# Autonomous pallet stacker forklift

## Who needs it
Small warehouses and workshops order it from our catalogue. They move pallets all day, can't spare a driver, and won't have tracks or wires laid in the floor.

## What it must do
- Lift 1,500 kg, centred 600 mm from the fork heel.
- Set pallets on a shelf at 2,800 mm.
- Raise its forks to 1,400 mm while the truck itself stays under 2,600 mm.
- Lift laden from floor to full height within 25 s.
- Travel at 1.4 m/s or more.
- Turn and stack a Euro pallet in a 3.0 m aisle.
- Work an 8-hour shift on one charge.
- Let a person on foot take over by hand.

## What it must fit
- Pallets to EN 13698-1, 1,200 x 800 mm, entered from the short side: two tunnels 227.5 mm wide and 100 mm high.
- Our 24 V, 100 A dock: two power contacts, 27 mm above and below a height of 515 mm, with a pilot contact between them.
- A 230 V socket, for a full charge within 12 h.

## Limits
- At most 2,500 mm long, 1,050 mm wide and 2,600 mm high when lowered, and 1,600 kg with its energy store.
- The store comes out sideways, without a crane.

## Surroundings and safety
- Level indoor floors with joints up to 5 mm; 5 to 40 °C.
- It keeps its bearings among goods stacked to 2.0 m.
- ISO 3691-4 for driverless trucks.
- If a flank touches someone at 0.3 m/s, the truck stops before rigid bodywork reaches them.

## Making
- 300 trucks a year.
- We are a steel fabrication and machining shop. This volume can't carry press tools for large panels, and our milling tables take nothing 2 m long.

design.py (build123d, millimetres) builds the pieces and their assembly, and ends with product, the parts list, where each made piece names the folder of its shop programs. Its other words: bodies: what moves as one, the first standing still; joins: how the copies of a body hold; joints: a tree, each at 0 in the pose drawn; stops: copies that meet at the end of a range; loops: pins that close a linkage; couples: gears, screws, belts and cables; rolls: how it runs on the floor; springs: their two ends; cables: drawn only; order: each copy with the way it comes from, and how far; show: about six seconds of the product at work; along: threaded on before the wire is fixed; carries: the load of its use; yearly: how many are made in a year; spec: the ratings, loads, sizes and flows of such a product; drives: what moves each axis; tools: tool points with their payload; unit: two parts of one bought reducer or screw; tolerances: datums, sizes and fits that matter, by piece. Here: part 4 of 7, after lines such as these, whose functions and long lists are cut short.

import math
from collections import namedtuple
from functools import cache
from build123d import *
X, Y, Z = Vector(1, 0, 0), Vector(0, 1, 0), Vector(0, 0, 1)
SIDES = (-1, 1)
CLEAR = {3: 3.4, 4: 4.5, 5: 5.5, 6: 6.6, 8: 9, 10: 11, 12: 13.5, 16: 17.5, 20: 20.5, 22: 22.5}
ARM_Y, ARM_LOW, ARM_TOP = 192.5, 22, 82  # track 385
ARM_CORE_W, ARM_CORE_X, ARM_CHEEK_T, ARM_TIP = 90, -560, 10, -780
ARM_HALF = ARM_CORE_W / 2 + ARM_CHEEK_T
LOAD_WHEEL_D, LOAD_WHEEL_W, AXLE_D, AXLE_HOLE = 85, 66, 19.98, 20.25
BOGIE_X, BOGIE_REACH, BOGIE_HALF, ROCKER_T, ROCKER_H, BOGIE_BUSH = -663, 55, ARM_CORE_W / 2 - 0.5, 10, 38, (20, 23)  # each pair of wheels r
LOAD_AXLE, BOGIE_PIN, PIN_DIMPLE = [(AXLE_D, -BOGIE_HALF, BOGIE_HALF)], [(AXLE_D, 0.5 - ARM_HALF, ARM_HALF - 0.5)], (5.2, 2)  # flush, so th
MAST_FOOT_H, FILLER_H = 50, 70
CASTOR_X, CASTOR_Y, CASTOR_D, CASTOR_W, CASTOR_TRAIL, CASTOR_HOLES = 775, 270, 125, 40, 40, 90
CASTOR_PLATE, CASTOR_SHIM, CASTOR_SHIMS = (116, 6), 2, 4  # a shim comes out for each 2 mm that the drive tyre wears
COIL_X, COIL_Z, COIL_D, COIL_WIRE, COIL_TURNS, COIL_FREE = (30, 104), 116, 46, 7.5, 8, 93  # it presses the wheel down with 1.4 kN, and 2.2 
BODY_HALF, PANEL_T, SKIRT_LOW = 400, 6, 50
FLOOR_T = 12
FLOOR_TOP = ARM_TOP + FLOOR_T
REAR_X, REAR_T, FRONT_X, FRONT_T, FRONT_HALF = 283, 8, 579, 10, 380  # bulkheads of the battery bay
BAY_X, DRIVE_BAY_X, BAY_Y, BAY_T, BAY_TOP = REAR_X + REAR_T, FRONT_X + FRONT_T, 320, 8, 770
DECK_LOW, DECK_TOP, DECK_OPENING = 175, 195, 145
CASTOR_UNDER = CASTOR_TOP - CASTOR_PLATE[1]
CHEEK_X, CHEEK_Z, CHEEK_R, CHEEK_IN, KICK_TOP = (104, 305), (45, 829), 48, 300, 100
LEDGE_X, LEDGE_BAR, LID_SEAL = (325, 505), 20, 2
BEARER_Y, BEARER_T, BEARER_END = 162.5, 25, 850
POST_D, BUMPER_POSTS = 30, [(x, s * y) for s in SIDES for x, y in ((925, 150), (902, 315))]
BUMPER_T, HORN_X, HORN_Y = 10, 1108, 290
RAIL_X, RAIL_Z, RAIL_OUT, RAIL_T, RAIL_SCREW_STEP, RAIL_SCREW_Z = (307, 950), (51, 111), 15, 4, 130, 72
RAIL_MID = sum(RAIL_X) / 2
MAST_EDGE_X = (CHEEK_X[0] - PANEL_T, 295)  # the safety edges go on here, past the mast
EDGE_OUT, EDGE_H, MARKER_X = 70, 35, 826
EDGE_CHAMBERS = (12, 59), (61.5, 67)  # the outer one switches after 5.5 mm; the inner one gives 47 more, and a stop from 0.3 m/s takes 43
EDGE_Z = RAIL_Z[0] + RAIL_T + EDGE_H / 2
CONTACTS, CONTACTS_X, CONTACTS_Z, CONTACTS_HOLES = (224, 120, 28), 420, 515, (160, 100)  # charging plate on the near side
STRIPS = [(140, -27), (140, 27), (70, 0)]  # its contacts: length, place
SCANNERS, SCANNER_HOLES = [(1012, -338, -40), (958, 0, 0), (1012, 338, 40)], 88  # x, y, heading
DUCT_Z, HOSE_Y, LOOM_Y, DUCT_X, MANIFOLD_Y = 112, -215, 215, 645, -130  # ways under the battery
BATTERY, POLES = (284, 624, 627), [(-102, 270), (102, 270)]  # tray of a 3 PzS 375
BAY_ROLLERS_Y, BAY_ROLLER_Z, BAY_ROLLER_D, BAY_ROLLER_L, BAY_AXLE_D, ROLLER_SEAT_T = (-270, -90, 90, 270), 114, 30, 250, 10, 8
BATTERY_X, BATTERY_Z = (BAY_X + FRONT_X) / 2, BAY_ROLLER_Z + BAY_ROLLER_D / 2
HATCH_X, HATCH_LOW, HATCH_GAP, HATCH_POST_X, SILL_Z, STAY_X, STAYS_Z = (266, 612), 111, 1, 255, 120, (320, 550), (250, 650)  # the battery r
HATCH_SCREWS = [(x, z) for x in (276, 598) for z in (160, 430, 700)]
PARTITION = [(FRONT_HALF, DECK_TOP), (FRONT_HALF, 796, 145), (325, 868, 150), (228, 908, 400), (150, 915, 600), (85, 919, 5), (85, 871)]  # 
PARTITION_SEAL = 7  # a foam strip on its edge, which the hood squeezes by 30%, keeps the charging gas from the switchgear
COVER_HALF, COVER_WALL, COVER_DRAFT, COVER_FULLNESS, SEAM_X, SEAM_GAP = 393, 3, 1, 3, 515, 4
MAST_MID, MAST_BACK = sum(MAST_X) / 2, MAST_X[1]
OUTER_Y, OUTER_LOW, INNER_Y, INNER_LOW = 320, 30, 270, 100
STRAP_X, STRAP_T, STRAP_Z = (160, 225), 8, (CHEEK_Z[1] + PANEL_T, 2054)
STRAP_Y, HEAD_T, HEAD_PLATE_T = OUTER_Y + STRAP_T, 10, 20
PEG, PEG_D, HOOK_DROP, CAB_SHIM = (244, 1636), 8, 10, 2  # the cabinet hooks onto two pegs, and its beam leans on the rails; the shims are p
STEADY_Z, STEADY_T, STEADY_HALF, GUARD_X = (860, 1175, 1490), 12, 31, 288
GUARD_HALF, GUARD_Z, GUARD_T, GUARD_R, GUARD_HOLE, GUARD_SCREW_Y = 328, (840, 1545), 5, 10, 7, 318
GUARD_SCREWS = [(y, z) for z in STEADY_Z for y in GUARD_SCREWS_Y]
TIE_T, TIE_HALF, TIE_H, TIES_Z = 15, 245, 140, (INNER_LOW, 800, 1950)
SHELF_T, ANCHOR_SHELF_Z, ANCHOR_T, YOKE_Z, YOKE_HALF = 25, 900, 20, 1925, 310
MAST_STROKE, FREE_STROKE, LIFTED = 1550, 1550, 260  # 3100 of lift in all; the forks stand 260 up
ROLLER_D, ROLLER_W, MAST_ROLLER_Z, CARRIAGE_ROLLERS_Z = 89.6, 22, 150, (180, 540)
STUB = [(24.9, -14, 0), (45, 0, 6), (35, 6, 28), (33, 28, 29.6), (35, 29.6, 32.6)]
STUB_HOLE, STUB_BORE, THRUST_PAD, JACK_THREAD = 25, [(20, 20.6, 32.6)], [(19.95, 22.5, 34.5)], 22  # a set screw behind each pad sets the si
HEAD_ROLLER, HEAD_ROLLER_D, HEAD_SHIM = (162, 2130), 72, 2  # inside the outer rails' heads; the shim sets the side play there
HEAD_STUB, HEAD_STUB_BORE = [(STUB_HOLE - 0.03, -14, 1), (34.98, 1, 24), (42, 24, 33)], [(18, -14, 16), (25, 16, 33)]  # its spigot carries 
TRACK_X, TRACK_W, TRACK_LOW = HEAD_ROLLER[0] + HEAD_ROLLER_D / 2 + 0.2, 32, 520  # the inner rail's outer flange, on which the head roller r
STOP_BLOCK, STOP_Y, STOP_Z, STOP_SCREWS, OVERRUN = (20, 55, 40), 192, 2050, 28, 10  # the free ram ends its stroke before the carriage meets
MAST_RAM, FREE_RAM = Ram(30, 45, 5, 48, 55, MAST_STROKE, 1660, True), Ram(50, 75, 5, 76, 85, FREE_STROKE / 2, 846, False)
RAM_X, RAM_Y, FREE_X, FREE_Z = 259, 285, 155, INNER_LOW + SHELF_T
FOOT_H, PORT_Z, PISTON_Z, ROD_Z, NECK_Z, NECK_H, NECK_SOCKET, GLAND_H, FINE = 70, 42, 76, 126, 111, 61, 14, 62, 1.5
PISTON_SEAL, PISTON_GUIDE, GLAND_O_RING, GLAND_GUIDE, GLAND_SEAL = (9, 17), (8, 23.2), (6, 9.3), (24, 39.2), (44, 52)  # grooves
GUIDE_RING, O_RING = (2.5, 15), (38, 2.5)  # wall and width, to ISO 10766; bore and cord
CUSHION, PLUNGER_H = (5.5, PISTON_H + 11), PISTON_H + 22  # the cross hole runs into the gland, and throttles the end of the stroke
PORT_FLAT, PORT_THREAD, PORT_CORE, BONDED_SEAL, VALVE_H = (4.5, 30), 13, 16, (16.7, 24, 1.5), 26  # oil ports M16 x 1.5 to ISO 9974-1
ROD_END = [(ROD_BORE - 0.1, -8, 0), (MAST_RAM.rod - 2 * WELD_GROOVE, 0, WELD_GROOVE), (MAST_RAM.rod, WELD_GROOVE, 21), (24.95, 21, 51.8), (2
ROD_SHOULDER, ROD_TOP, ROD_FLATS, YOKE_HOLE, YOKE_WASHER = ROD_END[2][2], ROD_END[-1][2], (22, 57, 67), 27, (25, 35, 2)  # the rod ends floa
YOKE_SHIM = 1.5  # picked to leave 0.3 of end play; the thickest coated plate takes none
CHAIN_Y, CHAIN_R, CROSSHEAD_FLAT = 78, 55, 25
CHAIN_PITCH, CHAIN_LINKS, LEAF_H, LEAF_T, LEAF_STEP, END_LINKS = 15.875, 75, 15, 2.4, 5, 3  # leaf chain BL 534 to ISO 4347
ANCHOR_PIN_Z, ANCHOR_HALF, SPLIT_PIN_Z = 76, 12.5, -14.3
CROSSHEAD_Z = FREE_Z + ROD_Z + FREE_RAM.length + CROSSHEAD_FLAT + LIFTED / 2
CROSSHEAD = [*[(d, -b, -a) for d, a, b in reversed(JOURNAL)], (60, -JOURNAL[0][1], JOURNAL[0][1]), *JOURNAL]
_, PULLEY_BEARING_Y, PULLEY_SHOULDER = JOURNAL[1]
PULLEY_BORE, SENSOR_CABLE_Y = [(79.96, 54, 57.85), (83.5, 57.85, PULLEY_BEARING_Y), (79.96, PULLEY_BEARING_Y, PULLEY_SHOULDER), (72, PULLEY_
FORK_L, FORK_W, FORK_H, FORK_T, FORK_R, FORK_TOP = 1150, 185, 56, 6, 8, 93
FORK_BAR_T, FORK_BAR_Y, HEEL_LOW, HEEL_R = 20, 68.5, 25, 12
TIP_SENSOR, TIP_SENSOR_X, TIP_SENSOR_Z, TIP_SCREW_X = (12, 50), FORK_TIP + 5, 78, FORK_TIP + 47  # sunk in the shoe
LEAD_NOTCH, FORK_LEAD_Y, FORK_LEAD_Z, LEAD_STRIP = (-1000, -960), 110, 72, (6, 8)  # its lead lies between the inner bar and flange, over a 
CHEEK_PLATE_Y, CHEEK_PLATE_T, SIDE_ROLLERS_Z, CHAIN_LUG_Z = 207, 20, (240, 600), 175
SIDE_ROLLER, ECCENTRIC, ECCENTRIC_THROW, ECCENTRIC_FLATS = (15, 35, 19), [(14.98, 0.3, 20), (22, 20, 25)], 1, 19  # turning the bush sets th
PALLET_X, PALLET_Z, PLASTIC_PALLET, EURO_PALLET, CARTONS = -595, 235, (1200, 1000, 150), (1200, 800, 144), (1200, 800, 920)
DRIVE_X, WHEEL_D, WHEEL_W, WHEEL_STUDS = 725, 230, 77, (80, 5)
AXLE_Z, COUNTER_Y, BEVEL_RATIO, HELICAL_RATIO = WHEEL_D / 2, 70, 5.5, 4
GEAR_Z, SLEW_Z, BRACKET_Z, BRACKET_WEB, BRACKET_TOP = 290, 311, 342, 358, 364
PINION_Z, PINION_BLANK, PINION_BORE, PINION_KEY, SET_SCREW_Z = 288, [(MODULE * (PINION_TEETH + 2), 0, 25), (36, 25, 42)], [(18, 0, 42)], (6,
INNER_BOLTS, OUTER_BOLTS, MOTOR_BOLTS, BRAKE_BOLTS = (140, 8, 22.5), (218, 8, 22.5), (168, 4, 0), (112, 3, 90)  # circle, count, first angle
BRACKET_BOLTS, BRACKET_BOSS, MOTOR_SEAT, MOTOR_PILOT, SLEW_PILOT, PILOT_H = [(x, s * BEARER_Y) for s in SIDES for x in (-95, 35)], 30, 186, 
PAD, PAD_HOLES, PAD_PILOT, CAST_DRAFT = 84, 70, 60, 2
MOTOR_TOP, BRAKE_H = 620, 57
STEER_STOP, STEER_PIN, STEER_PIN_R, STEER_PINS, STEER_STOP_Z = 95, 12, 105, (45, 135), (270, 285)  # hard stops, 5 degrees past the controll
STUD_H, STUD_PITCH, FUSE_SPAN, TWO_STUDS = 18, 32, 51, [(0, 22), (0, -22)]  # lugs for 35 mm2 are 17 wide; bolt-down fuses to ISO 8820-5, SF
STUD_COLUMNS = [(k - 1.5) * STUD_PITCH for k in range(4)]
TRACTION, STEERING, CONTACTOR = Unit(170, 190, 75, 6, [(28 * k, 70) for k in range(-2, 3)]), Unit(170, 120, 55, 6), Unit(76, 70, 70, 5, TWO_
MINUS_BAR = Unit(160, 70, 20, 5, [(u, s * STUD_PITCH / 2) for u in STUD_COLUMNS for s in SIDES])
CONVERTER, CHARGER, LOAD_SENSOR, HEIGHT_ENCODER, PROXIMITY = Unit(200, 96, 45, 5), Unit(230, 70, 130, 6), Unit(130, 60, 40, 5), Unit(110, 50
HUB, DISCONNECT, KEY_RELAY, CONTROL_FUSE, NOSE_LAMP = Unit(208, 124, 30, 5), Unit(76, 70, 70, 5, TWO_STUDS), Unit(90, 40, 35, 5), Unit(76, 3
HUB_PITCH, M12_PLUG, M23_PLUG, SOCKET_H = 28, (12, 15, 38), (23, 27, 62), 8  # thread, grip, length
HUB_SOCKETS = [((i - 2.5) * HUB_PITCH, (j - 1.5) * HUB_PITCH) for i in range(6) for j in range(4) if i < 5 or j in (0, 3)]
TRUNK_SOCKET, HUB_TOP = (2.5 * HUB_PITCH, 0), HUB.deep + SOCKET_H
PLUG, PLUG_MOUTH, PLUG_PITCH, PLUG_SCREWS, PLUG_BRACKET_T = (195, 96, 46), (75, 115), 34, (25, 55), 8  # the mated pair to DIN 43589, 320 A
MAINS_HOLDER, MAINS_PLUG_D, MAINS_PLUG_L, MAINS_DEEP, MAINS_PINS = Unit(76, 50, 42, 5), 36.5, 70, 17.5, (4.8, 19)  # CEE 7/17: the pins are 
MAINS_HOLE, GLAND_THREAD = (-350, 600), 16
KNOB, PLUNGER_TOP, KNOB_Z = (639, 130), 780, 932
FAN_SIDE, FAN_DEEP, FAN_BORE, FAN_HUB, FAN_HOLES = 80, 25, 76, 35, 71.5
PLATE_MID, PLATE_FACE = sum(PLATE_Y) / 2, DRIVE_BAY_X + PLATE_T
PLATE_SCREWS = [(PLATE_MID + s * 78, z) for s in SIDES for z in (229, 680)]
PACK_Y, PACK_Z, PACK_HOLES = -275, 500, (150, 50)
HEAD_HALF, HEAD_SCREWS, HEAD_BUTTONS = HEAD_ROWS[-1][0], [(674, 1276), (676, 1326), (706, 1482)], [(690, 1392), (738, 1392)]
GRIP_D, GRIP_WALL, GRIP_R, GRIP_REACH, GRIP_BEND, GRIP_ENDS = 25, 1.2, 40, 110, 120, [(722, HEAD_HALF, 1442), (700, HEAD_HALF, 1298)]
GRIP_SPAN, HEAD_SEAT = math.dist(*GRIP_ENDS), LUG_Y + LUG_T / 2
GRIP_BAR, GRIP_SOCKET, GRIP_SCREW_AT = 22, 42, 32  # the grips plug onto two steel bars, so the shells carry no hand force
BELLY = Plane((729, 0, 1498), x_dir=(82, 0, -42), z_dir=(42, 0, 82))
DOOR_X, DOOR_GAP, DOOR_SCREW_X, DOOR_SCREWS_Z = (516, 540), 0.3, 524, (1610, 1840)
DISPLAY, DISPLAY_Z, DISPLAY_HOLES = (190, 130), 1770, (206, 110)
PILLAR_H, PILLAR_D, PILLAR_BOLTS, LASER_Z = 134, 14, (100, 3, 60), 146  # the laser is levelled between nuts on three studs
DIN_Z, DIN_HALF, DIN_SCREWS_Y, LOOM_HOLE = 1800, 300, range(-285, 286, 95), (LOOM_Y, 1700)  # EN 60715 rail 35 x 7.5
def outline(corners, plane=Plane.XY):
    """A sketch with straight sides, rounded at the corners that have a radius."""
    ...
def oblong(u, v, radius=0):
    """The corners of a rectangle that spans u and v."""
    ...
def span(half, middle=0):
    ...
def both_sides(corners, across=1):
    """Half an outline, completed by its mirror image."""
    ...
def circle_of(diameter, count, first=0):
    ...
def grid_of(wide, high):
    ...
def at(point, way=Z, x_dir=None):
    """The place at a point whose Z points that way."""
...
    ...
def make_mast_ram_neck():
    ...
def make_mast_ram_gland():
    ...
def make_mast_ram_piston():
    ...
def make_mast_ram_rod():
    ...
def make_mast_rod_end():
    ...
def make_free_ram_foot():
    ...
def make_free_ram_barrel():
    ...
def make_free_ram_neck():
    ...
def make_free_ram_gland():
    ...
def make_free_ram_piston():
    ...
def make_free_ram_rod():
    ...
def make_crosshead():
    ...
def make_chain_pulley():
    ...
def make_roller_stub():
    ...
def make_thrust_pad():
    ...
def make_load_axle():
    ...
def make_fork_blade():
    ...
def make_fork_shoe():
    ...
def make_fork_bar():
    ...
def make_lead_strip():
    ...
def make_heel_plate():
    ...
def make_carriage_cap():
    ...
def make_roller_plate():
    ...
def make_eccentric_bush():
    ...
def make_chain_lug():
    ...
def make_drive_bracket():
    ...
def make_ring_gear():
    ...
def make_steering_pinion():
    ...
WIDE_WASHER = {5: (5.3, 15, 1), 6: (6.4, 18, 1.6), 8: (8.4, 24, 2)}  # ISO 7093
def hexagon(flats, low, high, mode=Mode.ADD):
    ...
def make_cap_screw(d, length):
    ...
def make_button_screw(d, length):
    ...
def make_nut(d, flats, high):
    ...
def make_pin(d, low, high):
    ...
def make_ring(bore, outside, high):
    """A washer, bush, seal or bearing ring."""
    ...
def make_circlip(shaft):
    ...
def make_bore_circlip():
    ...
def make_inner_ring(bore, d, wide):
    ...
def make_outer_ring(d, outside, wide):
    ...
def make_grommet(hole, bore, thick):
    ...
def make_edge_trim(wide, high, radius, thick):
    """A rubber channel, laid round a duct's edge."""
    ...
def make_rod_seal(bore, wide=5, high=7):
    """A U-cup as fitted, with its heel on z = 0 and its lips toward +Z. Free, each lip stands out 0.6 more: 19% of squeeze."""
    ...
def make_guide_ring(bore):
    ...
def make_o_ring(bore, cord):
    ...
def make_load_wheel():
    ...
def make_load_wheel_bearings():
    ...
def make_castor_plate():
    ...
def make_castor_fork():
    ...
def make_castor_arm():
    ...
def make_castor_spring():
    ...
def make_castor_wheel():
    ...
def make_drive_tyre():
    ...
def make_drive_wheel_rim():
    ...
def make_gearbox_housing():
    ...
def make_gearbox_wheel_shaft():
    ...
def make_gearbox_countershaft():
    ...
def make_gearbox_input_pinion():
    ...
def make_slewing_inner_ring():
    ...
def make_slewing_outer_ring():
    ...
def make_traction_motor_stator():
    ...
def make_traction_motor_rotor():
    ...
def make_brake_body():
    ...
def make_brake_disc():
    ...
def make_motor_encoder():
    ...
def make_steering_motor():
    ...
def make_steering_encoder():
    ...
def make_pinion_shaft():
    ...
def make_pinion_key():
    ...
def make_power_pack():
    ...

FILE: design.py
def make_oil_distributor():
    with BuildPart() as body:
        block((249, 281), span(30, MANIFOLD_Y), (FLOOR_TOP, FLOOR_TOP + 55), 3)
        bosses(18, [(RAM_X, MANIFOLD_Y - 42, FLOOR_TOP + PORT_Z)], Y, 84)
        bosses(20, [(281, MANIFOLD_Y, DUCT_Z)], X, 20)
        holes(CLEAR[6], [(x, y, FLOOR_TOP) for x, y in MANIFOLD_SCREWS], Z, 55)
    return body.part


def make_burst_valve():
    with BuildPart() as valve:
        rounds((16, -12, VALVE_H))
        hexagon(22, 0, 14)
        bores((9, -12, VALVE_H))
    return valve.part


def make_bleed_plug():
    with BuildPart() as plug:
        rounds((16, -12, 0), (21, 0, 3))
        hexagon(8, -4.5, 3, Mode.SUBTRACT)
    return plug.part


def make_chain_anchor():
    top = ANCHOR_PIN_Z + 8
    with BuildPart() as anchor:
        rounds((16, -24, 50))
        block(span(10), span(ANCHOR_HALF), (50, top), 2)
        for k in (-1, 0, 1):  # slots for the chain's three inner plates
            block(span(10), span(LEAF_T / 2 + 0.1, k * LEAF_STEP), (ANCHOR_PIN_Z - 9, top), mode=Mode.SUBTRACT)
        holes(6.05, [(0, -ANCHOR_HALF, ANCHOR_PIN_Z)], Y, 2 * ANCHOR_HALF)
    return anchor.part


def make_anchor_pin():
    with BuildPart() as pin:
        rounds((6, ANCHOR_HALF - 30, ANCHOR_HALF), (10, ANCHOR_HALF, ANCHOR_HALF + 2))
        holes(1.6, [(-3, 0, SPLIT_PIN_Z)], X, 6)
    return pin.part


def make_split_pin():
    with BuildPart() as pin:  # its eye, its shank and its two legs, bent apart
        with Locations(at((0, 0, 4.3), Y)):
            Torus(1, 0.4)
        rounds((1.4, -3.8, 3.5))
        for s in SIDES:
            bosses(0.9, [(0, 0, -3.5)], (2 * s, 0, -1), 5)
    return pin.part


def make_chain_end():
    """The first links of a lift chain, from its anchor's pin."""
    with BuildPart() as chain:
        for link in range(END_LINKS):
            count = 3 + link % 2
            with BuildSketch(*[Plane.XZ.offset((k - (count - 1) / 2) * LEAF_STEP) for k in range(count)]):
                with Locations((0, (link + 0.5) * CHAIN_PITCH)):
                    SlotCenterToCenter(CHAIN_PITCH, LEAF_H, rotation=90)
            extrude(amount=LEAF_T / 2, both=True)
        bosses(6, [(0, -10, (link + 1) * CHAIN_PITCH) for link in range(END_LINKS)], Y, 20)
        holes(6.05, [(0, -10, 0)], Y, 20)
    return chain.part


# ---------------------------------------------------------------- Bought electrics
def make_battery():
    long, wide, high = BATTERY
    with BuildPart() as battery:
        block(span(long / 2), span(wide / 2), (0, high), 6)
        block(span(long / 2 - 5), span(wide / 2 - 5), (high - 30, high), 3, Mode.SUBTRACT)
        with Locations((0, 0, high - 24)):
            with GridLocations(68, 204, 4, 3):  # twelve cells and their caps
                Box(65, 198, 12)
                Cylinder(14, 20, align=(Align.CENTER, Align.CENTER, Align.MIN))
        bosses(20, [(x, y, high - 18) for x, y in POLES], Z, 18)  # poles
        holes(24, [(0, s * wide / 2 - 5, high - 16) for s in SIDES], Y, 10)  # lifting eyes
    return battery.part


def studs(spots, z):
    """M8 terminal studs with their nuts; the cable lugs and their boots are not drawn"""
    bosses(8, [(u, v, z) for u, v in spots], Z, STUD_H)
    bosses(17, [(u, v, z) for u, v in spots], Z, 8)
    for u, v in spots:
        extrude(outline([(u + x, v + y) for x, y in circle_of(15, 6)], Plane.XY.offset(z + 8)), 6.5, dir=Z)


def make_cased_unit(unit):
    """A controller, contactor or sensor on its flange, with a keyed socket in its face."""
    half = unit.wide / 2 - 14
    with BuildPart() as case:
        block(span(unit.wide / 2), span(unit.high / 2), (0, 5), 3)
        block(span(half), span(unit.high / 2), (5, unit.deep), 3)
        chamfer(case.edges().group_by(Axis.Z)[-1], 1.5)
        if unit.deep > 30:
            block(span(half - 4), span(10), (unit.deep, unit.deep + 8), 2)
            block(span(2), (7, 10), (unit.deep + 2, unit.deep + 8), mode=Mode.SUBTRACT)
        if unit.studs:
            studs(unit.studs, unit.deep)
        holes(CLEAR[unit.screw], [(x, y, 0) for x, y in unit_holes(unit)], Z, 5)
    return case.part


def make_fuse_holder(unit):
    columns, top = [u for u, _ in unit.studs[1:]], unit.deep
    with BuildPart() as holder:  # a bus bar, three fuses, and ribs between their studs
        add(make_cased_unit(unit))
        block(span(STUD_COLUMNS[-1] + 10), span(10, FUSE_SPAN / 2), (top, top + 4))
        studs([(u, FUSE_SPAN / 2) for u in columns], top)
        for u in columns:
            block(span(9.5, u), span(14.5), (top, top + 11), 2)
        for u in STUD_COLUMNS[1:]:
            block(span(1, u - STUD_PITCH / 2), (2 - unit.high / 2, 12), (top, top + STUD_H))
    return holder.part


def make_minus_bar():
    with BuildPart() as bar:  # a copper plate on an insulating base
        add(make_cased_unit(MINUS_BAR))
        block(span(STUD_COLUMNS[-1] + 10), span(STUD_PITCH / 2 + 10), (MINUS_BAR.deep, MINUS_BAR.deep + 4))
    return bar.part


def plug_contacts(mode):
    bosses(14, [(PLUG_MOUTH[0], s * PLUG_PITCH / 2, PLUG[2] / 2) for s in SIDES], X, 32, mode)


def make_supply_socket():
    _, wide, thick = PLUG
    with BuildPart() as socket:  # the truck's half of the battery connector
        block((0, PLUG_MOUTH[1]), span(wide / 2), (0, thick), 4)
        block(PLUG_MOUTH, span(wide / 2 - 5), (5, thick - 5), mode=Mode.SUBTRACT)
        plug_contacts(Mode.ADD)
        holes(CLEAR[6], [(x, 0, 0) for x in PLUG_SCREWS], Z, thick)
    return socket.part


def make_supply_plug():
    long, wide, thick = PLUG
    handle = span(8, long - 30)
    with BuildPart() as plug:  # the battery's half, with its handle
        block((PLUG_MOUTH[1], long), span(wide / 2), (0, thick), 4)
        block(PLUG_MOUTH, span(wide / 2 - 5.2), (5.2, thick - 5.2))
        plug_contacts(Mode.SUBTRACT)
        block(handle, span(wide / 2), (thick, thick + 40), 4)
        block(handle, span(wide / 2 - 8), (thick, thick + 28), mode=Mode.SUBTRACT)
    return plug.part


def mains_pins(z, mode):
    d, length = MAINS_PINS
    bosses(d, [(s * length / 2, 0, z) for s in SIDES], -Z, length, mode)


def make_mains_plug_holder():
    wide, high, deep, screw, _ = MAINS_HOLDER
    with BuildPart() as holder:  # a dead socket whose clips grip the pins
        block(span(wide / 2), span(high / 2), (0, 5), 3)
        rounds((high - 4, 5, deep))
        bores((MAINS_PLUG_D + 1.5, deep - MAINS_DEEP, deep))
        mains_pins(deep - MAINS_DEEP, Mode.SUBTRACT)
        holes(CLEAR[screw], [(x, y, 0) for x, y in unit_holes(MAINS_HOLDER)], Z, 5)
    return holder.part


def make_mains_plug():
    with BuildPart() as plug:
        revolve(outline([(0, 0), (MAINS_PLUG_D / 2, 0), (MAINS_PLUG_D / 2, 22), (11, 44), (7, 46), (6, MAINS_PLUG_L), (0, MAINS_PLUG_L)], Plane.XZ), Axis.Z)
        mains_pins(0, Mode.ADD)
    return plug.part


def make_cable_gland(bore):
    with BuildPart() as gland:
        add(panel_device([(10, 0), (10, 10), (11.5, 10), (11.5, 26, 5), (0, 26)], GLAND_THREAD, 20))
        hexagon(24, 0, 5)
        bores((bore, -GLAND_THREAD, 26))
    return gland.part


def make_sensor_hub():
    with BuildPart() as hub:
        add(make_cased_unit(HUB))
        for (thread, grip, _), spots in ((M12_PLUG, HUB_SOCKETS), (M23_PLUG, [TRUNK_SOCKET])):
            bosses(grip + 1, [(u, v, HUB.deep) for u, v in spots], Z, SOCKET_H)
            holes(thread, [(u, v, HUB.deep) for u, v in spots], Z, SOCKET_H)
    return hub.part


def make_round_plug(thread, grip, length):
    with BuildPart() as plug:  # a threaded ring, and a body that is moulded onto the lead
        rounds((thread, 2 - SOCKET_H, 0), (grip, 0, 0.3 * length), (grip - 1, 0, 0.75 * length), (0.7 * grip, 0, length))
    return plug.part


def make_battery_disconnect():
    with BuildPart() as switch:
        add(make_cased_unit(DISCONNECT))
        bosses(16, [DISCONNECT_PLUNGER], -Y, DISCONNECT_PLUNGER.Y)
        holes(8, [DISCONNECT_PLUNGER], -Y, 15)
    return switch.part


def make_disconnect_knob():
    low = PLUNGER_TOP - 12
    with BuildPart() as knob:
        revolve(outline([(0, low), (4, low), (4, KNOB_Z), (12, KNOB_Z), (25, KNOB_Z + 8, 2), (25, KNOB_Z + 22, 9), (0, KNOB_Z + 22)], Plane.XZ), Axis.Z)
    return knob.part


def make_fan_frame():
    with BuildPart() as frame:
        block(span(FAN_SIDE / 2), span(FAN_SIDE / 2), (0, FAN_DEEP), 3.5)
        bores((FAN_BORE, 0, FAN_DEEP))
        with BuildSketch():  # the motor's base on four struts
            Circle(FAN_HUB / 2)
            Rectangle(FAN_SIDE, 4)
            Rectangle(4, FAN_SIDE)
        extrude(amount=3)
        rounds((8, 3, 12), (24, 12, 18))
        holes(CLEAR[4], [(x, y, 0) for x, y in grid_of(FAN_HOLES, FAN_HOLES)], Z, FAN_DEEP)
    return frame.part


def make_fan_rotor():
    with BuildPart() as rotor:
        rounds((FAN_HUB, 4, FAN_DEEP - 1))
        with PolarLocations(FAN_BORE / 3, 7):
            with Locations(Location((0, 0, 14), (45, 0, 0))):
                Box(21, 18, 1.2)
        bores((8.06, 4, 12), (24.06, 11.97, 18.03))
    return rotor.part


def make_charging_plate():
    wide, high, thick = CONTACTS
    spots = grid_of(*CONTACTS_HOLES)
    with BuildPart() as plate:  # with a ramp at each end for the station's brushes
        extrude(outline(both_sides([(wide / 2, 0), (wide / 2, 10), (wide / 2 - 24, thick)], 0), Plane.XZ), high / 2, both=True)
        holes(CLEAR[6], [(x, y, 0) for x, y in spots], Z, thick)
        holes(12, [(x, y, 18) for x, y in spots], Z, thick)
        rounds((24, -PANEL_T, 0))  # cable gland
        for length, y in STRIPS:
            add(make_contact_strip(length).moved(Pos(0, y, 0)), mode=Mode.SUBTRACT)
    return plate.part


def make_contact_strip(length):
    with BuildPart() as strip:
        block(span(length / 2), span(8), (CONTACTS[2] - 4, CONTACTS[2] + 2), 4)
    return strip.part


def make_safety_scanner():
    with BuildPart() as scanner:
        revolve(outline([(0, 0), (37, 0), (37, 40, 4), (0, 40)], Plane.XZ), Axis.Z)
        block(span(10), span(SCANNER_HOLES / 2 + 7), (0, 5), 5)
        holes(CLEAR[5], [(0, s * SCANNER_HOLES / 2, 0) for s in SIDES], Z, 5)
    return scanner.part


def make_scanner_window():
    with BuildPart() as window:
        revolve(outline([(0, 40), (26, 40), (33, 74), (33, 84, 4), (0, 84)], Plane.XZ), Axis.Z)
    return window.part


def make_navigation_laser():
    with BuildPart() as laser:
        revolve(outline([(0, 0), (58, 0), (58, 6), (42, 6), (42, 68, 6), (32, 68), (32, 123, 8), (0, 123)], Plane.XZ), Axis.Z)
        bosses(16, [(26, 0, 88)], (1, 0, -0.65), 34)  # plug
        holes(CLEAR[6], [(x, y, 0) for x, y in circle_of(*PILLAR_BOLTS)], Z, 6)
    return laser.part


def make_side_buffer():
    low, top = span(EDGE_H / 2, EDGE_Z)
    with BuildPart() as edge:  # a hollow rubber strip with its contact in the nose, grooved at the back over the screws
        groove = [(RAIL_T, RAIL_SCREW_Z + 7), (RAIL_T + 5, RAIL_SCREW_Z + 7), (RAIL_T + 5, RAIL_SCREW_Z - 7), (RAIL_T, RAIL_SCREW_Z - 7)]
        extrude(outline([(RAIL_T, low), (EDGE_OUT, low, 3.5), (EDGE_OUT, top, 3.5), (RAIL_T, top), *groove], Plane.YZ), RAIL_X[1] - RAIL_MID, both=True)
        for chamber in EDGE_CHAMBERS:
            extrude(outline(oblong(chamber, (low + 3, top - 3), 2), Plane.YZ), RAIL_X[1], both=True, mode=Mode.SUBTRACT)
    return edge.part


def make_mast_buffer():
    with BuildPart() as edge:  # the same strip, cut shorter
        add(make_side_buffer())
        block(span((MAST_EDGE_X[1] - MAST_EDGE_X[0]) / 2), (0, 2 * EDGE_OUT), (0, 2 * EDGE_Z), mode=Mode.INTERSECT)
    return edge.part


def make_lid_seal():
    with BuildPart() as seal:
        block(LEDGE_X, span(LEDGE_BAR / 2), (BAY_TOP, BAY_TOP + LID_SEAL))
    return seal.part


def make_partition_seal():
    partition = outline(both_sides(PARTITION, 0))
    with BuildPart() as seal:
        with BuildSketch(Plane.YZ.offset(FRONT_X)):
            offset(partition, PARTITION_SEAL)
            add(partition, mode=Mode.SUBTRACT)
        extrude(amount=FRONT_T)
        split(bisect_by=Plane.XY.offset(DECK_TOP))
        add(cover_body(COVER_WALL), mode=Mode.INTERSECT)  # as squeezed
    return seal.part


def make_bumper_buffer():
    with BuildPart() as buffer:  # slotted to go over the bumper's horn
        extrude(outline(oblong((HORN_X - 22, HORN_X + 22), (SKIRT_LOW - BUMPER_T - 6, SKIRT_LOW + 14), 6), Plane.XZ), 34, both=True)
        block((HORN_X - 22, HORN_X), span(34), (SKIRT_LOW - BUMPER_T, SKIRT_LOW), mode=Mode.SUBTRACT)
    return buffer.part


def make_side_marker():
    with BuildPart() as reflector:
        block(span(43), span(14), (0, 3), 8)
        fillet(reflector.edges().group_by(Axis.Z)[-1], 1.5)
    return reflector.part


def panel_device(head, behind=30, stem=22):
    """A head, given by its half outline, on a threaded stem."""
    with BuildPart() as device:
        revolve(outline([(0, -behind), (stem / 2, -behind), (stem / 2, 0), *head], Plane.XZ), Axis.Z)
    return device.part


def make_emergency_stop():
    return panel_device([(15, 0), (15, 10), (10, 10), (10, 16), (20, 16), (20, 28, 8), (0, 28)], 42)


def make_signal_lamp():
    return panel_device([(42, 0), (42, 22, 18), (0, 22)], 20)


def make_sounder():
    return panel_device([(32, 0), (29, 30, 8), (0, 30)], 24)


def make_reset_button():
    return panel_device([(15, 0), (15, 10, 2), (11, 10), (11, 13, 1), (0, 13)], 42)


def make_key_switch():
    with BuildPart() as switch:
        add(make_reset_button())
        block(span(1.5), span(10), (13, 30), 1)
    return switch.part


def make_battery_gauge():
    with BuildPart() as gauge:
        block(span(48), span(20), (0, 10), 5)
        block(span(42), span(14), (9, 10), 2, Mode.SUBTRACT)
        rounds((22, -42, 0))
    return gauge.part


def make_tiller_button():
    return panel_device([(10, 0), (10, 3), (7, 3), (7, 6, 2), (0, 6)], 15, 16)


def make_aerial():
    return panel_device([(8, 0), (8, 18), (5.5, 24), (4.5, 120, 3), (0, 120)], 9, 8)


def make_display():
    with BuildPart() as display:
        block(span(DISPLAY[0] / 2), span(DISPLAY[1] / 2), (-35, 0), 3)
        block(span(DISPLAY[0] / 2 + 16), span(DISPLAY[1] / 2 + 14), (0, 9), 8)
        block(span(DISPLAY[0] / 2 - 5), span(DISPLAY[1] / 2 - 5), (7, 9), mode=Mode.SUBTRACT)
        holes(4, [(x, y, 0) for x, y in grid_of(*DISPLAY_HOLES)], Z, 7.5)
    return display.part


def make_display_glass():
    with BuildPart() as glass:
        block(span(DISPLAY[0] / 2 - 6.5), span(DISPLAY[1] / 2 - 6.5), (7, 8.5))
    return glass.part


def make_din_rail():
    with BuildPart() as rail:
        half = [(13.5, 0), (13.5, 6.5), (17.5, 6.5), (17.5, 7.5), (12.5, 7.5), (12.5, 1)]
        extrude(outline(both_sides(half, 0), Plane.YZ), DIN_HALF, both=True)
        holes(5.2, [(y, 0, 0) for y in DIN_SCREWS_Y], Z, 1)
    return rail.part


def make_rail_unit(wide, high, deep, sockets=True):
    """A unit whose clips hook behind the rail's lips."""
    with BuildPart() as unit:
        block(span(wide / 2), span(high / 2), (3, deep), 3)
        extrude(outline(both_sides([(16.9, 3), (16.9, 6.5), (17.5, 6.5), (17.5, 7.5)], 0), Plane.YZ), wide, both=True, mode=Mode.SUBTRACT)
        if sockets:
            block(span(wide / 2 - 5), span(10), (deep, deep + 8), 2)
    return unit.part


def make_belly_switch():
    seat, (x, z) = HEAD_SEAT, HEAD_SCREWS[2]
    with BuildPart() as switch:
        extrude(outline(oblong(span(40), span(32), 14), BELLY.offset(1)), 22, dir=BELLY.z_dir)
        fillet(switch.faces().sort_by(Axis(BELLY.origin, BELLY.z_dir))[-1].edges(), 12)
        extrude(outline(oblong(span(14), span(seat)), BELLY.offset(1)), 20, dir=-BELLY.z_dir)
        extrude(outline(oblong((-21, 14), span(seat)), BELLY.offset(-16)), 17, dir=-BELLY.z_dir)
        holes(5, [(x, -seat, z)], Y, 2 * seat)
    return switch.part


def make_travel_butterfly():
    with BuildPart() as butterfly:
        revolve(outline([(GRIP_D / 2 + 0.15, 0), (29, 0), (25, 24, 6), (GRIP_D / 2 + 0.15, 24)], Plane.XZ), Axis.Z)
        with BuildSketch():
            with PolarLocations(27, 3):
                SlotOverall(20, 9)
        extrude(amount=22)
        holes(4, [(0, 0, 12)], -X, 30)
    return butterfly.part


# ---------------------------------------------------------------- The load
def make_plastic_pallet():
    long, wide, high = PLASTIC_PALLET
    with BuildPart() as pallet:
        block(span(long / 2), span(wide / 2), (0, high), 25)
        for s in SIDES:
            block(span(long), span(140, s * 215), (0, FORK_TOP + LIFTED - PALLET_Z), mode=Mode.SUBTRACT)
            extrude(outline(oblong(span(188, s * 265), (28, 112), 22), Plane.XZ), wide, both=True, mode=Mode.SUBTRACT)
    return pallet.part


def make_euro_pallet():
    long, wide, high = EURO_PALLET
    runners, rows = [(-350, 100), (0, 145), (350, 100)], (-527.5, 0, 527.5)
    with BuildPart() as pallet:
        for y, board in runners:
            block(span(long / 2), span(board / 2, y), (0, 22))
            for x in rows:
                block(span(72.5, x), span(board / 2, y), (22, 100))
        for x in rows:
            block(span(72.5, x), span(wide / 2), (100, 122))
        for y, board in ((-327.5, 145), (-164, 100), (0, 145), (164, 100), (327.5, 145)):
            block(span(long / 2), span(board / 2, y), (122, high))
    return pallet.part


def make_carton_load():
    long, wide, high = CARTONS
    with BuildPart() as carton:
        Box(long / 5, wide / 2, high / 3)
        chamfer(carton.edges(), 6)
    with BuildPart() as load:
        block(span(long / 2 - 5), span(wide / 2 - 5), (5, high - 5))
        with Locations(*[(0, 0, high * (k + 0.5) / 3) for k in range(3)]):
            with GridLocations(long / 5, wide / 2, 5, 2):
                add(carton.part)
    return load.part


# ---------------------------------------------------------------- Assembly
def pair(y, z=0):
    """The near and the far place of a piece that is the same on both sides."""
    return [Pos(0, s * y, z) for s in SIDES]


def turned_over(z):
    """The near and the far place of a piece that is drawn for the far side and turned over for the near one."""
    return [Pos(0, 0, z) * Rot(180, 0, 0), Pos(0, 0, z)]


def round_about(place, bolts, z, way=Z):
    return [place * at((x, y, z), way) for x, y in circle_of(*bolts)]


RAIL_UNITS = {"Computer": (-170, 200, 130, 110), "Safety controller": (-10, 100, 100, 120), "Radio switch": (145, 50, 110, 95), "Terminals": (225, 90, 60, 50)}  # y, width, height, depth

if __name__ == "__main__":
    sides = [Location((RAIL_MID, s * BODY_HALF, 0), 90 - 90 * s) for s in SIDES]
    screw, button = make_cap_screw, make_button_screw
    neck, gland = (lambda ram: Pos(0, 0, NECK_Z + ram.stroke)), (lambda ram, z=0: Pos(0, 0, ROD_Z + ram.stroke + z))
    on_rail = lambda name: DIN_RAIL * Pos(RAIL_UNITS[name][0], 0, 0) * make_rail_unit(*RAIL_UNITS[name][1:])
    grommet = lambda name: GROMMETS[name][-1] * make_grommet(*GROMMETS[name][1:-1])
    edge_trim = lambda name: copies(make_edge_trim(*DUCTS[name][1]), DUCTS[name][2])
    cable_gland = lambda name: copies(make_cable_gland(GLANDS[name][0]), GLANDS[name][1])
    across = lambda spot, y=0, way=Y: at((spot[0], y, spot[1]), way)
    grips = [at((GRIP_ENDS[0][0], s * HEAD_HALF, GRIP_ENDS[0][2]), (s * Y).cross(GRIP_DOWN), s * Y) for s in SIDES]
    grip_screws = [grip * at((GRIP_SCREW_AT, y + s * GRIP_D / 2, 0), s * Y) for grip in grips for s, y in zip(SIDES, (0, GRIP_SPAN))]
    display = at((DOOR_X[1], 0, DISPLAY_Z), X, Y)
    guard_screws = [at((GUARD_X + GUARD_T, y, z), X) for y, z in GUARD_SCREWS]

    def copies(piece, places, shift=Pos(0, 0, 0)):
        return [place * shift * piece for place in places]

    assembly = Compound(children=[
        *copies(make_arm_core(), pair(ARM_Y)),  # Arm core
        *copies(make_arm_cheek(), [arm * side for arm in pair(ARM_Y) for side in pair(ARM_HALF - ARM_CHEEK_T / 2)]),  # Arm cheek
        *copies(make_arm_toe(), pair(ARM_Y)),  # Arm toe
        *copies(make_bogie_stop(), [arm * side for arm in pair(ARM_Y) for side in pair((ARM_CORE_W - ROCKER_T) / 2)]),  # Bogie stop
        *copies(make_mast_foot(), turned_over(ARM_TOP - MAST_FOOT_H / 2)),  # Mast foot
        *copies(make_mast_foot_filler(), turned_over(OUTER_LOW + FILLER_H / 2)),  # Mast foot filler
        *copies(make_mast_heel(), turned_over(ARM_TOP - MAST_FOOT_H / 2)),  # Mast heel
        make_arm_tie(),  # Arm tie-1
        make_floor_plate(),  # Floor plate-1
        make_rear_bulkhead(),  # Rear bulkhead-1
        make_front_bulkhead(),  # Front bulkhead-1
        Pos(0, -BAY_Y, 0) * make_bay_wall(),  # Bay wall-1
        *copies(make_roller_seat(), [roller * Pos(0, 0, s * (BAY_ROLLER_L / 2 + 1 + ROLLER_SEAT_T / 2)) for roller in BAY_ROLLERS for s in SIDES]),  # Roller seat
        *copies(make_pin(BAY_AXLE_D, *span((FRONT_X - BAY_X) / 2 - 1)), BAY_ROLLERS),  # Bay roller axle
        *copies(make_ring(BAY_AXLE_D, BAY_ROLLER_D, BAY_ROLLER_L), BAY_ROLLERS, Pos(0, 0, -BAY_ROLLER_L / 2)),  # Bay roller
        Pos(0, BODY_HALF + PANEL_T / 2, 0) * make_battery_door(),  # Battery door-1
        *copies(make_door_stay(), [Pos(0, 0, z) for z in STAYS_Z]),  # Door stay
        *copies(button(8, 12), [across(spot, BODY_HALF + PANEL_T) for spot in HATCH_SCREWS]),  # Battery door screw, thread lock
        *copies(make_lid_ledge(), LEDGES),  # Lid ledge
        Pos(0, PANEL_T / 2 - BODY_HALF, 0) * make_near_side_panel(),  # Near side panel-1
        Pos(0, BODY_HALF - PANEL_T / 2, 0) * make_far_side_panel(),  # Far side panel-1
        turned_over(sum(CHEEK_Z) / 2)[0] * make_mast_cheek(),  # Mast cheek-1
        turned_over(sum(CHEEK_Z) / 2)[1] * make_door_cheek(),  # Door cheek-1
        *copies(make_kick_strip(), turned_over((CHEEK_Z[0] + KICK_TOP) / 2)),  # Kick strip
        *copies(make_edge_plate(), pair(BODY_HALF + 2.5 * PANEL_T)),  # Edge plate
        *copies(make_cheek_cap(), turned_over(CHEEK_Z[1] + PANEL_T / 2)),  # Cheek cap
        make_nose_deck(),  # Nose deck-1
        make_nose_skirt(),  # Nose skirt-1
        *copies(make_drive_bearer(), pair(BEARER_Y)),  # Drive bearer
        DRIVE * make_steering_stop(),  # Steering stop-1
        *copies(make_bumper_post(), [Pos(x, y, 0) for x, y in BUMPER_POSTS]),  # Bumper post
        *copies(make_hood_lug(), FLANKS, Pos(-COVER_WALL, 0, 0)),  # Hood lug
        Location((MAST_MID, -OUTER_Y, OUTER_LOW)) * make_near_outer_rail(),  # Near outer rail-1

        Location((MAST_MID, OUTER_Y, OUTER_LOW), 180) * make_far_outer_rail(),  # Far outer rail-1
        *copies(make_mast_web(), pair(OUTER_Y - BAY_T / 2)),  # Mast web
        *copies(make_mast_flat(), pair(OUTER_Y + STRAP_T / 2)),  # Mast flat
        *copies(make_head_plate(), pair(OUTER_Y + HEAD_PLATE_T / 2)),  # Head plate
        make_head_tie(),  # Head tie-1
        *copies(make_cabinet_lug(), pair(STRAP_Y + HEAD_T / 2)),  # Cabinet lug
        *copies(make_pin(PEG_D, 0, 20), [across(PEG, s * (STRAP_Y + HEAD_T), -s * Y) for s in SIDES]),  # Cabinet peg
        *copies(make_ram_steady(), [place * Pos(0, RAM_Y, 0) for z in STEADY_Z for place in turned_over(z)]),  # Ram steady
        *copies(make_guard_bar(), [Pos(0, 0, z) for z in STEADY_Z]),  # Guard bar
        *copies(make_load_axle(), AXLES),  # Load axle
        *copies(make_bogie_rocker(), ROCKERS),  # Bogie rocker
        *copies(make_ring(*BOGIE_BUSH, ROCKER_T), ROCKERS, Pos(0, 0, -ROCKER_T / 2)),  # Bogie bush
        *copies(make_pin(5, -8, 0), [rocker * at((s * (BOGIE_REACH + AXLE_D / 2 + 8), 0, 0), s * X) for rocker in ROCKERS for s in SIDES]),  # Axle set screw, thread lock
        *copies(make_bogie_pin(), BOGIES),  # Bogie pin
        *copies(make_pin(5, -10, 0), [bogie * at((0, AXLE_D / 2 - PIN_DIMPLE[1] + 10, s * (ARM_HALF - ARM_CHEEK_T / 2)), Y) for bogie in BOGIES for s in SIDES]),  # Bogie set screw, thread lock
        *copies(make_load_wheel(), AXLES),  # Load wheel
        *copies(make_load_wheel_bearings(), AXLES),  # Load wheel bearings
        *copies(make_castor_shim(), [castor * Pos(0, 0, DECK_LOW - k * CASTOR_SHIM) for k in range(1, CASTOR_SHIMS + 1) for castor in CASTORS]),  # Castor shim
        *copies(make_castor_plate(), CASTORS),  # Castor plate
        *copies(make_castor_fork(), CASTORS),  # Castor fork
        *copies(make_castor_arm(), CASTORS),  # Castor arm
        *copies(make_castor_spring(), CASTORS, at((COIL_X[0], 0, COIL_Z), X)),  # Castor spring
        *copies(make_castor_wheel(), CASTORS, across((-CASTOR_TRAIL, CASTOR_D / 2))),  # Castor wheel
        *copies(screw(10, 25), [castor * at((x, y, CASTOR_UNDER), -Z) for castor in CASTORS for x, y in grid_of(CASTOR_HOLES, CASTOR_HOLES)]),  # Castor screw, thread lock

        DRIVE * make_drive_bracket(),  # Drive bracket-1
        *copies(screw(12, 40), [DRIVE * Pos(x, y, BRACKET_TOP) for x, y in BRACKET_BOLTS]),  # Bracket screw
        DRIVE * make_slewing_outer_ring(),  # Slewing outer ring-1
        DRIVE * make_slewing_inner_ring(),  # Slewing inner ring-1
        *copies(screw(8, 40), round_about(DRIVE, OUTER_BOLTS, BRACKET_TOP)),  # Outer ring screw
        *copies(screw(8, 50), round_about(DRIVE, INNER_BOLTS, SLEW_Z + 19)),  # Inner ring screw
        DRIVE * Pos(0, 0, GEAR_Z) * make_ring_gear(),  # Ring gear-1
        *copies(make_pin(STEER_PIN, 0, 40), [DRIVE * Pos(x, y, STEER_STOP_Z[0]) for x, y in STEER_PIN_SPOTS]),  # Steering stop pin
        DRIVE * make_gearbox_housing(),  # Gearbox housing-1
        DRIVE * make_gearbox_input_pinion(),  # Gearbox input pinion-1
        DRIVE * Pos(0, COUNTER_Y, 0) * make_gearbox_countershaft(),  # Gearbox countershaft-1
        *copies(make_ring(25.06, 47, 15), [DRIVE * Pos(0, COUNTER_Y, z) for z in (200, 234.9)]),  # Countershaft bearing
        WHEEL * make_gearbox_wheel_shaft(),  # Gearbox wheel shaft-1
        *copies(make_ring(40.06, 68, 19), [WHEEL * Pos(0, 0, z) for z in (0, 27.95)]),  # Wheel shaft bearing
        WHEEL * Pos(0, 0, -8) * make_ring(40.02, 68, 7),  # Wheel shaft seal-1
        WHEEL * make_drive_wheel_rim(),  # Drive wheel rim-1
        WHEEL * make_drive_tyre(),  # Drive tyre-1
        *copies(make_nut(12, 18, 10.8), round_about(WHEEL, WHEEL_STUDS, -32, -Z)),  # Wheel nut
        DRIVE * make_traction_motor_stator(),  # Traction motor stator-1
        DRIVE * make_traction_motor_rotor(),  # Traction motor rotor-1
        *copies(screw(8, 25), round_about(DRIVE, MOTOR_BOLTS, BRACKET_TOP + 12)),  # Motor screw, thread lock
        DRIVE * Pos(0, 0, MOTOR_TOP) * make_brake_body(),  # Brake body-1
        DRIVE * Pos(0, 0, MOTOR_TOP) * make_brake_disc(),  # Brake disc-1
        *copies(screw(6, 70), round_about(DRIVE, BRAKE_BOLTS, MOTOR_TOP + BRAKE_H)),  # Brake screw
        DRIVE * Pos(0, 0, MOTOR_TOP + BRAKE_H) * make_motor_encoder(),  # Traction encoder-1
        *copies(screw(4, 12), round_about(DRIVE, (68, 2), MOTOR_TOP + BRAKE_H + 5)),  # Encoder screw
        PINIONS[0] * Pos(0, 0, BRACKET_TOP) * make_steering_motor(),  # Steering motor-1
        PINIONS[0] * MESH * make_pinion_shaft(),  # Steering motor shaft-1
        PINIONS[1] * Pos(0, 0, BRACKET_TOP) * make_steering_encoder(),  # Steering encoder-1
        PINIONS[1] * MESH * make_pinion_shaft(),  # Steering encoder shaft-1
        *copies(screw(6, 20), [pinion * Pos(x, y, BRACKET_TOP + 8) for pinion in PINIONS for x, y in grid_of(PAD_HOLES, PAD_HOLES)]),  # Pad screw, thread lock
        *copies(make_steering_pinion(), PINIONS, Pos(0, 0, PINION_Z) * MESH),  # Steering pinion
        *copies(make_pinion_key(), PINIONS, MESH),  # Pinion key
        *copies(make_pin(6, -8, 0), PINIONS, MESH * at((0, 16.99, PINION_Z + SET_SCREW_Z), Y)),  # Pinion set screw, thread lock

        *copies(make_mast_ram_foot(), RAMS),  # Mast ram foot
        *copies(make_mast_ram_barrel(), RAMS),  # Mast ram barrel
        *copies(make_mast_ram_neck(), RAMS, neck(MAST_RAM)),  # Mast ram neck
        *copies(make_mast_ram_gland(), RAMS, gland(MAST_RAM)),  # Mast ram gland
        *copies(make_o_ring(*O_RING), RAMS, gland(MAST_RAM, sum(GLAND_O_RING) / 2)),  # Mast ram O-ring
        *copies(make_guide_ring(MAST_RAM.rod), RAMS, gland(MAST_RAM, GLAND_GUIDE[0] + 0.1)),  # Mast ram guide ring
        *copies(make_rod_seal(MAST_RAM.rod), RAMS, gland(MAST_RAM, GLAND_SEAL[1]) * Rot(180, 0, 0)),  # Mast ram seal
        *copies(make_ring(30, 40, 7), RAMS, gland(MAST_RAM, GLAND_H - 6)),  # Mast ram wiper
        *copies(make_mast_ram_piston(), RAMS, Pos(0, 0, PISTON_Z)),  # Mast ram piston
        *copies(make_guide_ring(MAST_RAM.rod), RAMS, Pos(0, 0, PISTON_Z + PISTON_GUIDE[0] + 0.1)),  # Mast ram guide ring
        *copies(make_mast_ram_rod(), RAMS, Pos(0, 0, PISTON_Z + PLUNGER_H)),  # Mast ram rod
        *copies(make_mast_rod_end(), ROD_ENDS),  # Mast rod end
        *copies(make_ring(*YOKE_WASHER), [Pos(RAM_X, s * RAM_Y, z) for z in (YOKE_Z - YOKE_WASHER[2], YOKE_Z + SHELF_T + YOKE_SHIM) for s in SIDES]),  # Yoke washer
        *copies(make_ring(*YOKE_WASHER[:2], YOKE_SHIM), [Pos(RAM_X, s * RAM_Y, YOKE_Z + SHELF_T) for s in SIDES]),  # Yoke shim
        *copies(make_circlip(25), ROD_ENDS, Pos(0, 0, ROD_END[-2][1] + 0.05)),  # Yoke circlip
        FREE * make_free_ram_foot(),  # Free ram foot-1
        FREE * make_free_ram_barrel(),  # Free ram barrel-1
        FREE * neck(FREE_RAM) * make_free_ram_neck(),  # Free ram neck-1
        FREE * gland(FREE_RAM) * make_free_ram_gland(),  # Free ram gland-1
        FREE * gland(FREE_RAM, GLAND_GUIDE[0] + 0.1) * make_guide_ring(FREE_RAM.rod),  # Free ram guide ring-1
        FREE_ROD * Pos(0, 0, PISTON_Z + PISTON_SEAL[1]) * Rot(180, 0, 0) * make_rod_seal(seal_bore(FREE_RAM)),  # Free ram seal-1
        FREE * gland(FREE_RAM, GLAND_H - 6) * make_ring(50, 60, 7),  # Free ram wiper-1
        FREE_ROD * Pos(0, 0, PISTON_Z) * make_free_ram_piston(),  # Free ram piston-1
        FREE_ROD * Pos(0, 0, ROD_Z) * make_free_ram_rod(),  # Free ram rod-1
        *copies(screw(12, 25), RAMS, at((0, 0, -FLOOR_T), -Z)),  # Mast ram screw
        FREE * at((0, 0, -SHELF_T), -Z) * screw(12, 40),  # Free ram screw-1
        *copies(make_ring(*BONDED_SEAL), PORTS),  # Bonded seal
        *copies(make_burst_valve(), PORTS[:4], Pos(0, 0, BONDED_SEAL[2])),  # Burst valve
        PORTS[4] * Pos(0, 0, BONDED_SEAL[2]) * make_bleed_plug(),  # Bleed plug-1
        make_oil_distributor(),  # Oil distributor-1
        *copies(screw(6, 65), [Pos(x, y, FLOOR_TOP + 55) for x, y in MANIFOLD_SCREWS]),  # Distributor screw
        Pos(DRIVE_BAY_X, PACK_Y, PACK_Z) * make_power_pack(),  # Power pack-1
        *copies(screw(10, 20), [at((DRIVE_BAY_X + 10, PACK_Y + y, PACK_Z + z), X) for y, z in grid_of(*PACK_HOLES)]),  # Pack screw, thread lock

        Location((MAST_MID, -INNER_Y, INNER_LOW)) * make_near_inner_rail(),  # Near inner rail-1
        Location((MAST_MID, INNER_Y, INNER_LOW), 180) * make_far_inner_rail(),  # Far inner rail-1
        *copies(make_mast_track(), pair(INNER_Y + TRACK_W / 2)),  # Mast track
        *copies(make_inner_tie(), [Pos(0, 0, z) for z in TIES_Z]),  # Inner tie
        make_switch_flag(),  # Switch flag-1
        make_ram_shelf(),  # Ram shelf-1
        make_anchor_shelf(),  # Anchor shelf-1
        make_ram_yoke(),  # Ram yoke-1
        *copies(make_roller_stub(), STUBS),  # Roller stub
        *copies(make_thrust_pad(), STUBS[:2]),  # Thrust pad
        *copies(make_pin(10, -20, 0), STUBS[:2], at((0, 0, THRUST_PAD[0][1] - 20), -Z)),  # Pad set screw, thread lock
        *copies(make_inner_ring(35, 56, ROLLER_W), STUBS, Pos(0, 0, STUB[2][1])),  # Mast roller inner ring
        *copies(make_outer_ring(56, ROLLER_D, ROLLER_W), STUBS, Pos(0, 0, STUB[2][1])),  # Mast roller
        *copies(make_circlip(35), STUBS, Pos(0, 0, STUB[3][1] + 0.05)),  # Roller circlip
        *copies(make_ring(35, 45, HEAD_SHIM), HEAD_STUBS),  # Head roller shim
        *copies(make_inner_ring(35, 48, ROLLER_W), HEAD_STUBS, Pos(0, 0, HEAD_SHIM)),  # Head roller inner ring
        *copies(make_outer_ring(48, HEAD_ROLLER_D, ROLLER_W), HEAD_STUBS, Pos(0, 0, HEAD_SHIM)),  # Head roller
        *copies(make_head_stub(), HEAD_STUBS),  # Head stub
        *copies(make_thrust_ring(), HEAD_STUBS),  # Thrust ring
        *copies(screw(16, 50), HEAD_STUBS, Pos(0, 0, HEAD_STUB_BORE[1][1])),  # Head roller screw, thread lock
        *copies(make_carriage_stop(), pair(STOP_Y)),  # Carriage stop
        *copies(screw(12, 30), [at((MAST_BACK + TIE_T, y, z), X) for y, z in STOP_HOLES]),  # Carriage stop screw, thread lock
        at((FREE_X, 0, CROSSHEAD_Z), Y, Z) * make_crosshead(),  # Crosshead-1
        Pos(FREE_X, 0, CROSSHEAD_Z + CROSSHEAD_FLAT) * screw(16, 70),  # Crosshead screw, thread lock-1
        *copies(make_chain_pulley(), PULLEYS),  # Chain pulley
        *copies(make_inner_ring(35, 54, PULLEY_SHOULDER - PULLEY_BEARING_Y), PULLEYS, Pos(0, 0, PULLEY_BEARING_Y)),  # Pulley bearing inner ring
        *copies(make_outer_ring(54, 80, PULLEY_SHOULDER - PULLEY_BEARING_Y), PULLEYS, Pos(0, 0, PULLEY_BEARING_Y)),  # Pulley bearing outer ring
        *copies(make_circlip(35), PULLEYS, Pos(0, 0, CROSSHEAD[-2][1] + 0.05)),  # Pulley circlip
        *copies(make_bore_circlip(), PULLEYS, Pos(0, 0, PULLEY_BORE[1][1] + 0.1)),  # Pulley bore circlip
        *copies(make_chain_anchor(), ANCHORS),  # Chain anchor
        *copies(make_chain_end(), ANCHORS[:2], Pos(0, 0, ANCHOR_PIN_Z)),  # Lift chain at the mast
        *copies(make_chain_end(), ANCHORS[2:], Pos(0, 0, ANCHOR_PIN_Z)),  # Lift chain at the carriage
        *copies(make_anchor_pin(), ANCHOR_PINS),  # Anchor pin
        *copies(make_split_pin(), ANCHOR_PINS, at((0, 0, SPLIT_PIN_Z), X, Y)),  # Split pin
        *copies(make_nut(16, 24, 14.8), ANCHORS, Pos(0, 0, ANCHOR_T)),  # Anchor lock nut
        *copies(make_nut(16, 24, 14.8), ANCHORS, Rot(180, 0, 0)),  # Anchor nut

        RAISED * make_heel_plate(),  # Heel plate-1
        *copies(make_fork_blade(), FORKS),  # Fork blade
        *copies(make_fork_shoe(), FORKS),  # Fork shoe
        *copies(make_lead_strip(), pair(ARM_Y - FORK_W / 2 + FORK_T + LEAD_STRIP[0] / 2, LIFTED)),  # Lead strip
        *copies(make_fork_bar(), [fork * side for fork in FORKS for side in pair(FORK_BAR_Y)]),  # Fork bar
        *copies(make_roller_plate(), pair(CHEEK_PLATE_Y, LIFTED)),  # Roller plate
        RAISED * make_carriage_cap(),  # Carriage cap-1
        RAISED * make_chain_lug(),  # Chain lug-1
        *copies(make_ring(SIDE_ROLLER[0], 21, 1), SIDE_ROLLERS),  # Side roller shim
        *copies(make_inner_ring(SIDE_ROLLER[0], 23, SIDE_ROLLER[2]), SIDE_ROLLERS, Pos(0, 0, 1)),  # Side roller inner ring
        *copies(make_outer_ring(23, *SIDE_ROLLER[1:]), SIDE_ROLLERS, Pos(0, 0, 1)),  # Side roller
        *copies(make_eccentric_bush(), SIDE_ROLLERS),  # Eccentric bush
        *copies(screw(10, 40), SIDE_ROLLERS, Pos(ECCENTRIC_THROW, 0, ECCENTRIC[1][2])),  # Side roller screw, thread lock
        RAISED * LOAD_SENSOR_AT[0] * make_cased_unit(LOAD_SENSOR),  # Load sensor-1
        *copies(screw(5, 12), unit_feet(LOAD_SENSOR, [RAISED * LOAD_SENSOR_AT[0]], 5)),  # Load sensor screw
        *copies(make_pin(TIP_SENSOR[0], 0, TIP_SENSOR[1]), FORKS, at((TIP_SENSOR_X, 0, TIP_SENSOR_Z), X)),  # Fork tip sensor
        *copies(make_pin(5, -8, 0), FORKS, Pos(TIP_SCREW_X, 0, TIP_SENSOR_Z + TIP_SENSOR[0] / 2 + 8)),  # Tip sensor screw, thread lock
        HEIGHT_ENCODER_AT[0] * make_cased_unit(HEIGHT_ENCODER),  # Lift height encoder-1
        *copies(screw(5, 12), unit_feet(HEIGHT_ENCODER, HEIGHT_ENCODER_AT, 5)),  # Height encoder screw
        MAST_SWITCH_AT[0] * make_cased_unit(PROXIMITY),  # Proximity switch-1
        SWIVEL_READER_AT[0] * make_cased_unit(PROXIMITY),  # Swivel encoder reader-1
        *copies(screw(4, 12), unit_feet(PROXIMITY, MAST_SWITCH_AT + SWIVEL_READER_AT, 5)),  # Switch screw
        make_mast_guard(),  # Mast guard-1
        *copies(make_ring(*WIDE_WASHER[5]), guard_screws),  # Guard washer
        *copies(button(5, 12), guard_screws, Pos(0, 0, WIDE_WASHER[5][2])),  # Guard screw

        Pos(BATTERY_X, 0, BATTERY_Z) * make_battery(),  # Battery-1
        make_controller_plate(),  # Controller plate-1
        *copies(screw(6, 16), [at((PLATE_FACE, y, z), X) for y, z in PLATE_SCREWS]),  # Plate screw
        TRACTION_AT[0] * make_cased_unit(TRACTION),  # Traction controller-1
        STEERING_AT[0] * make_cased_unit(STEERING),  # Steering controller-1
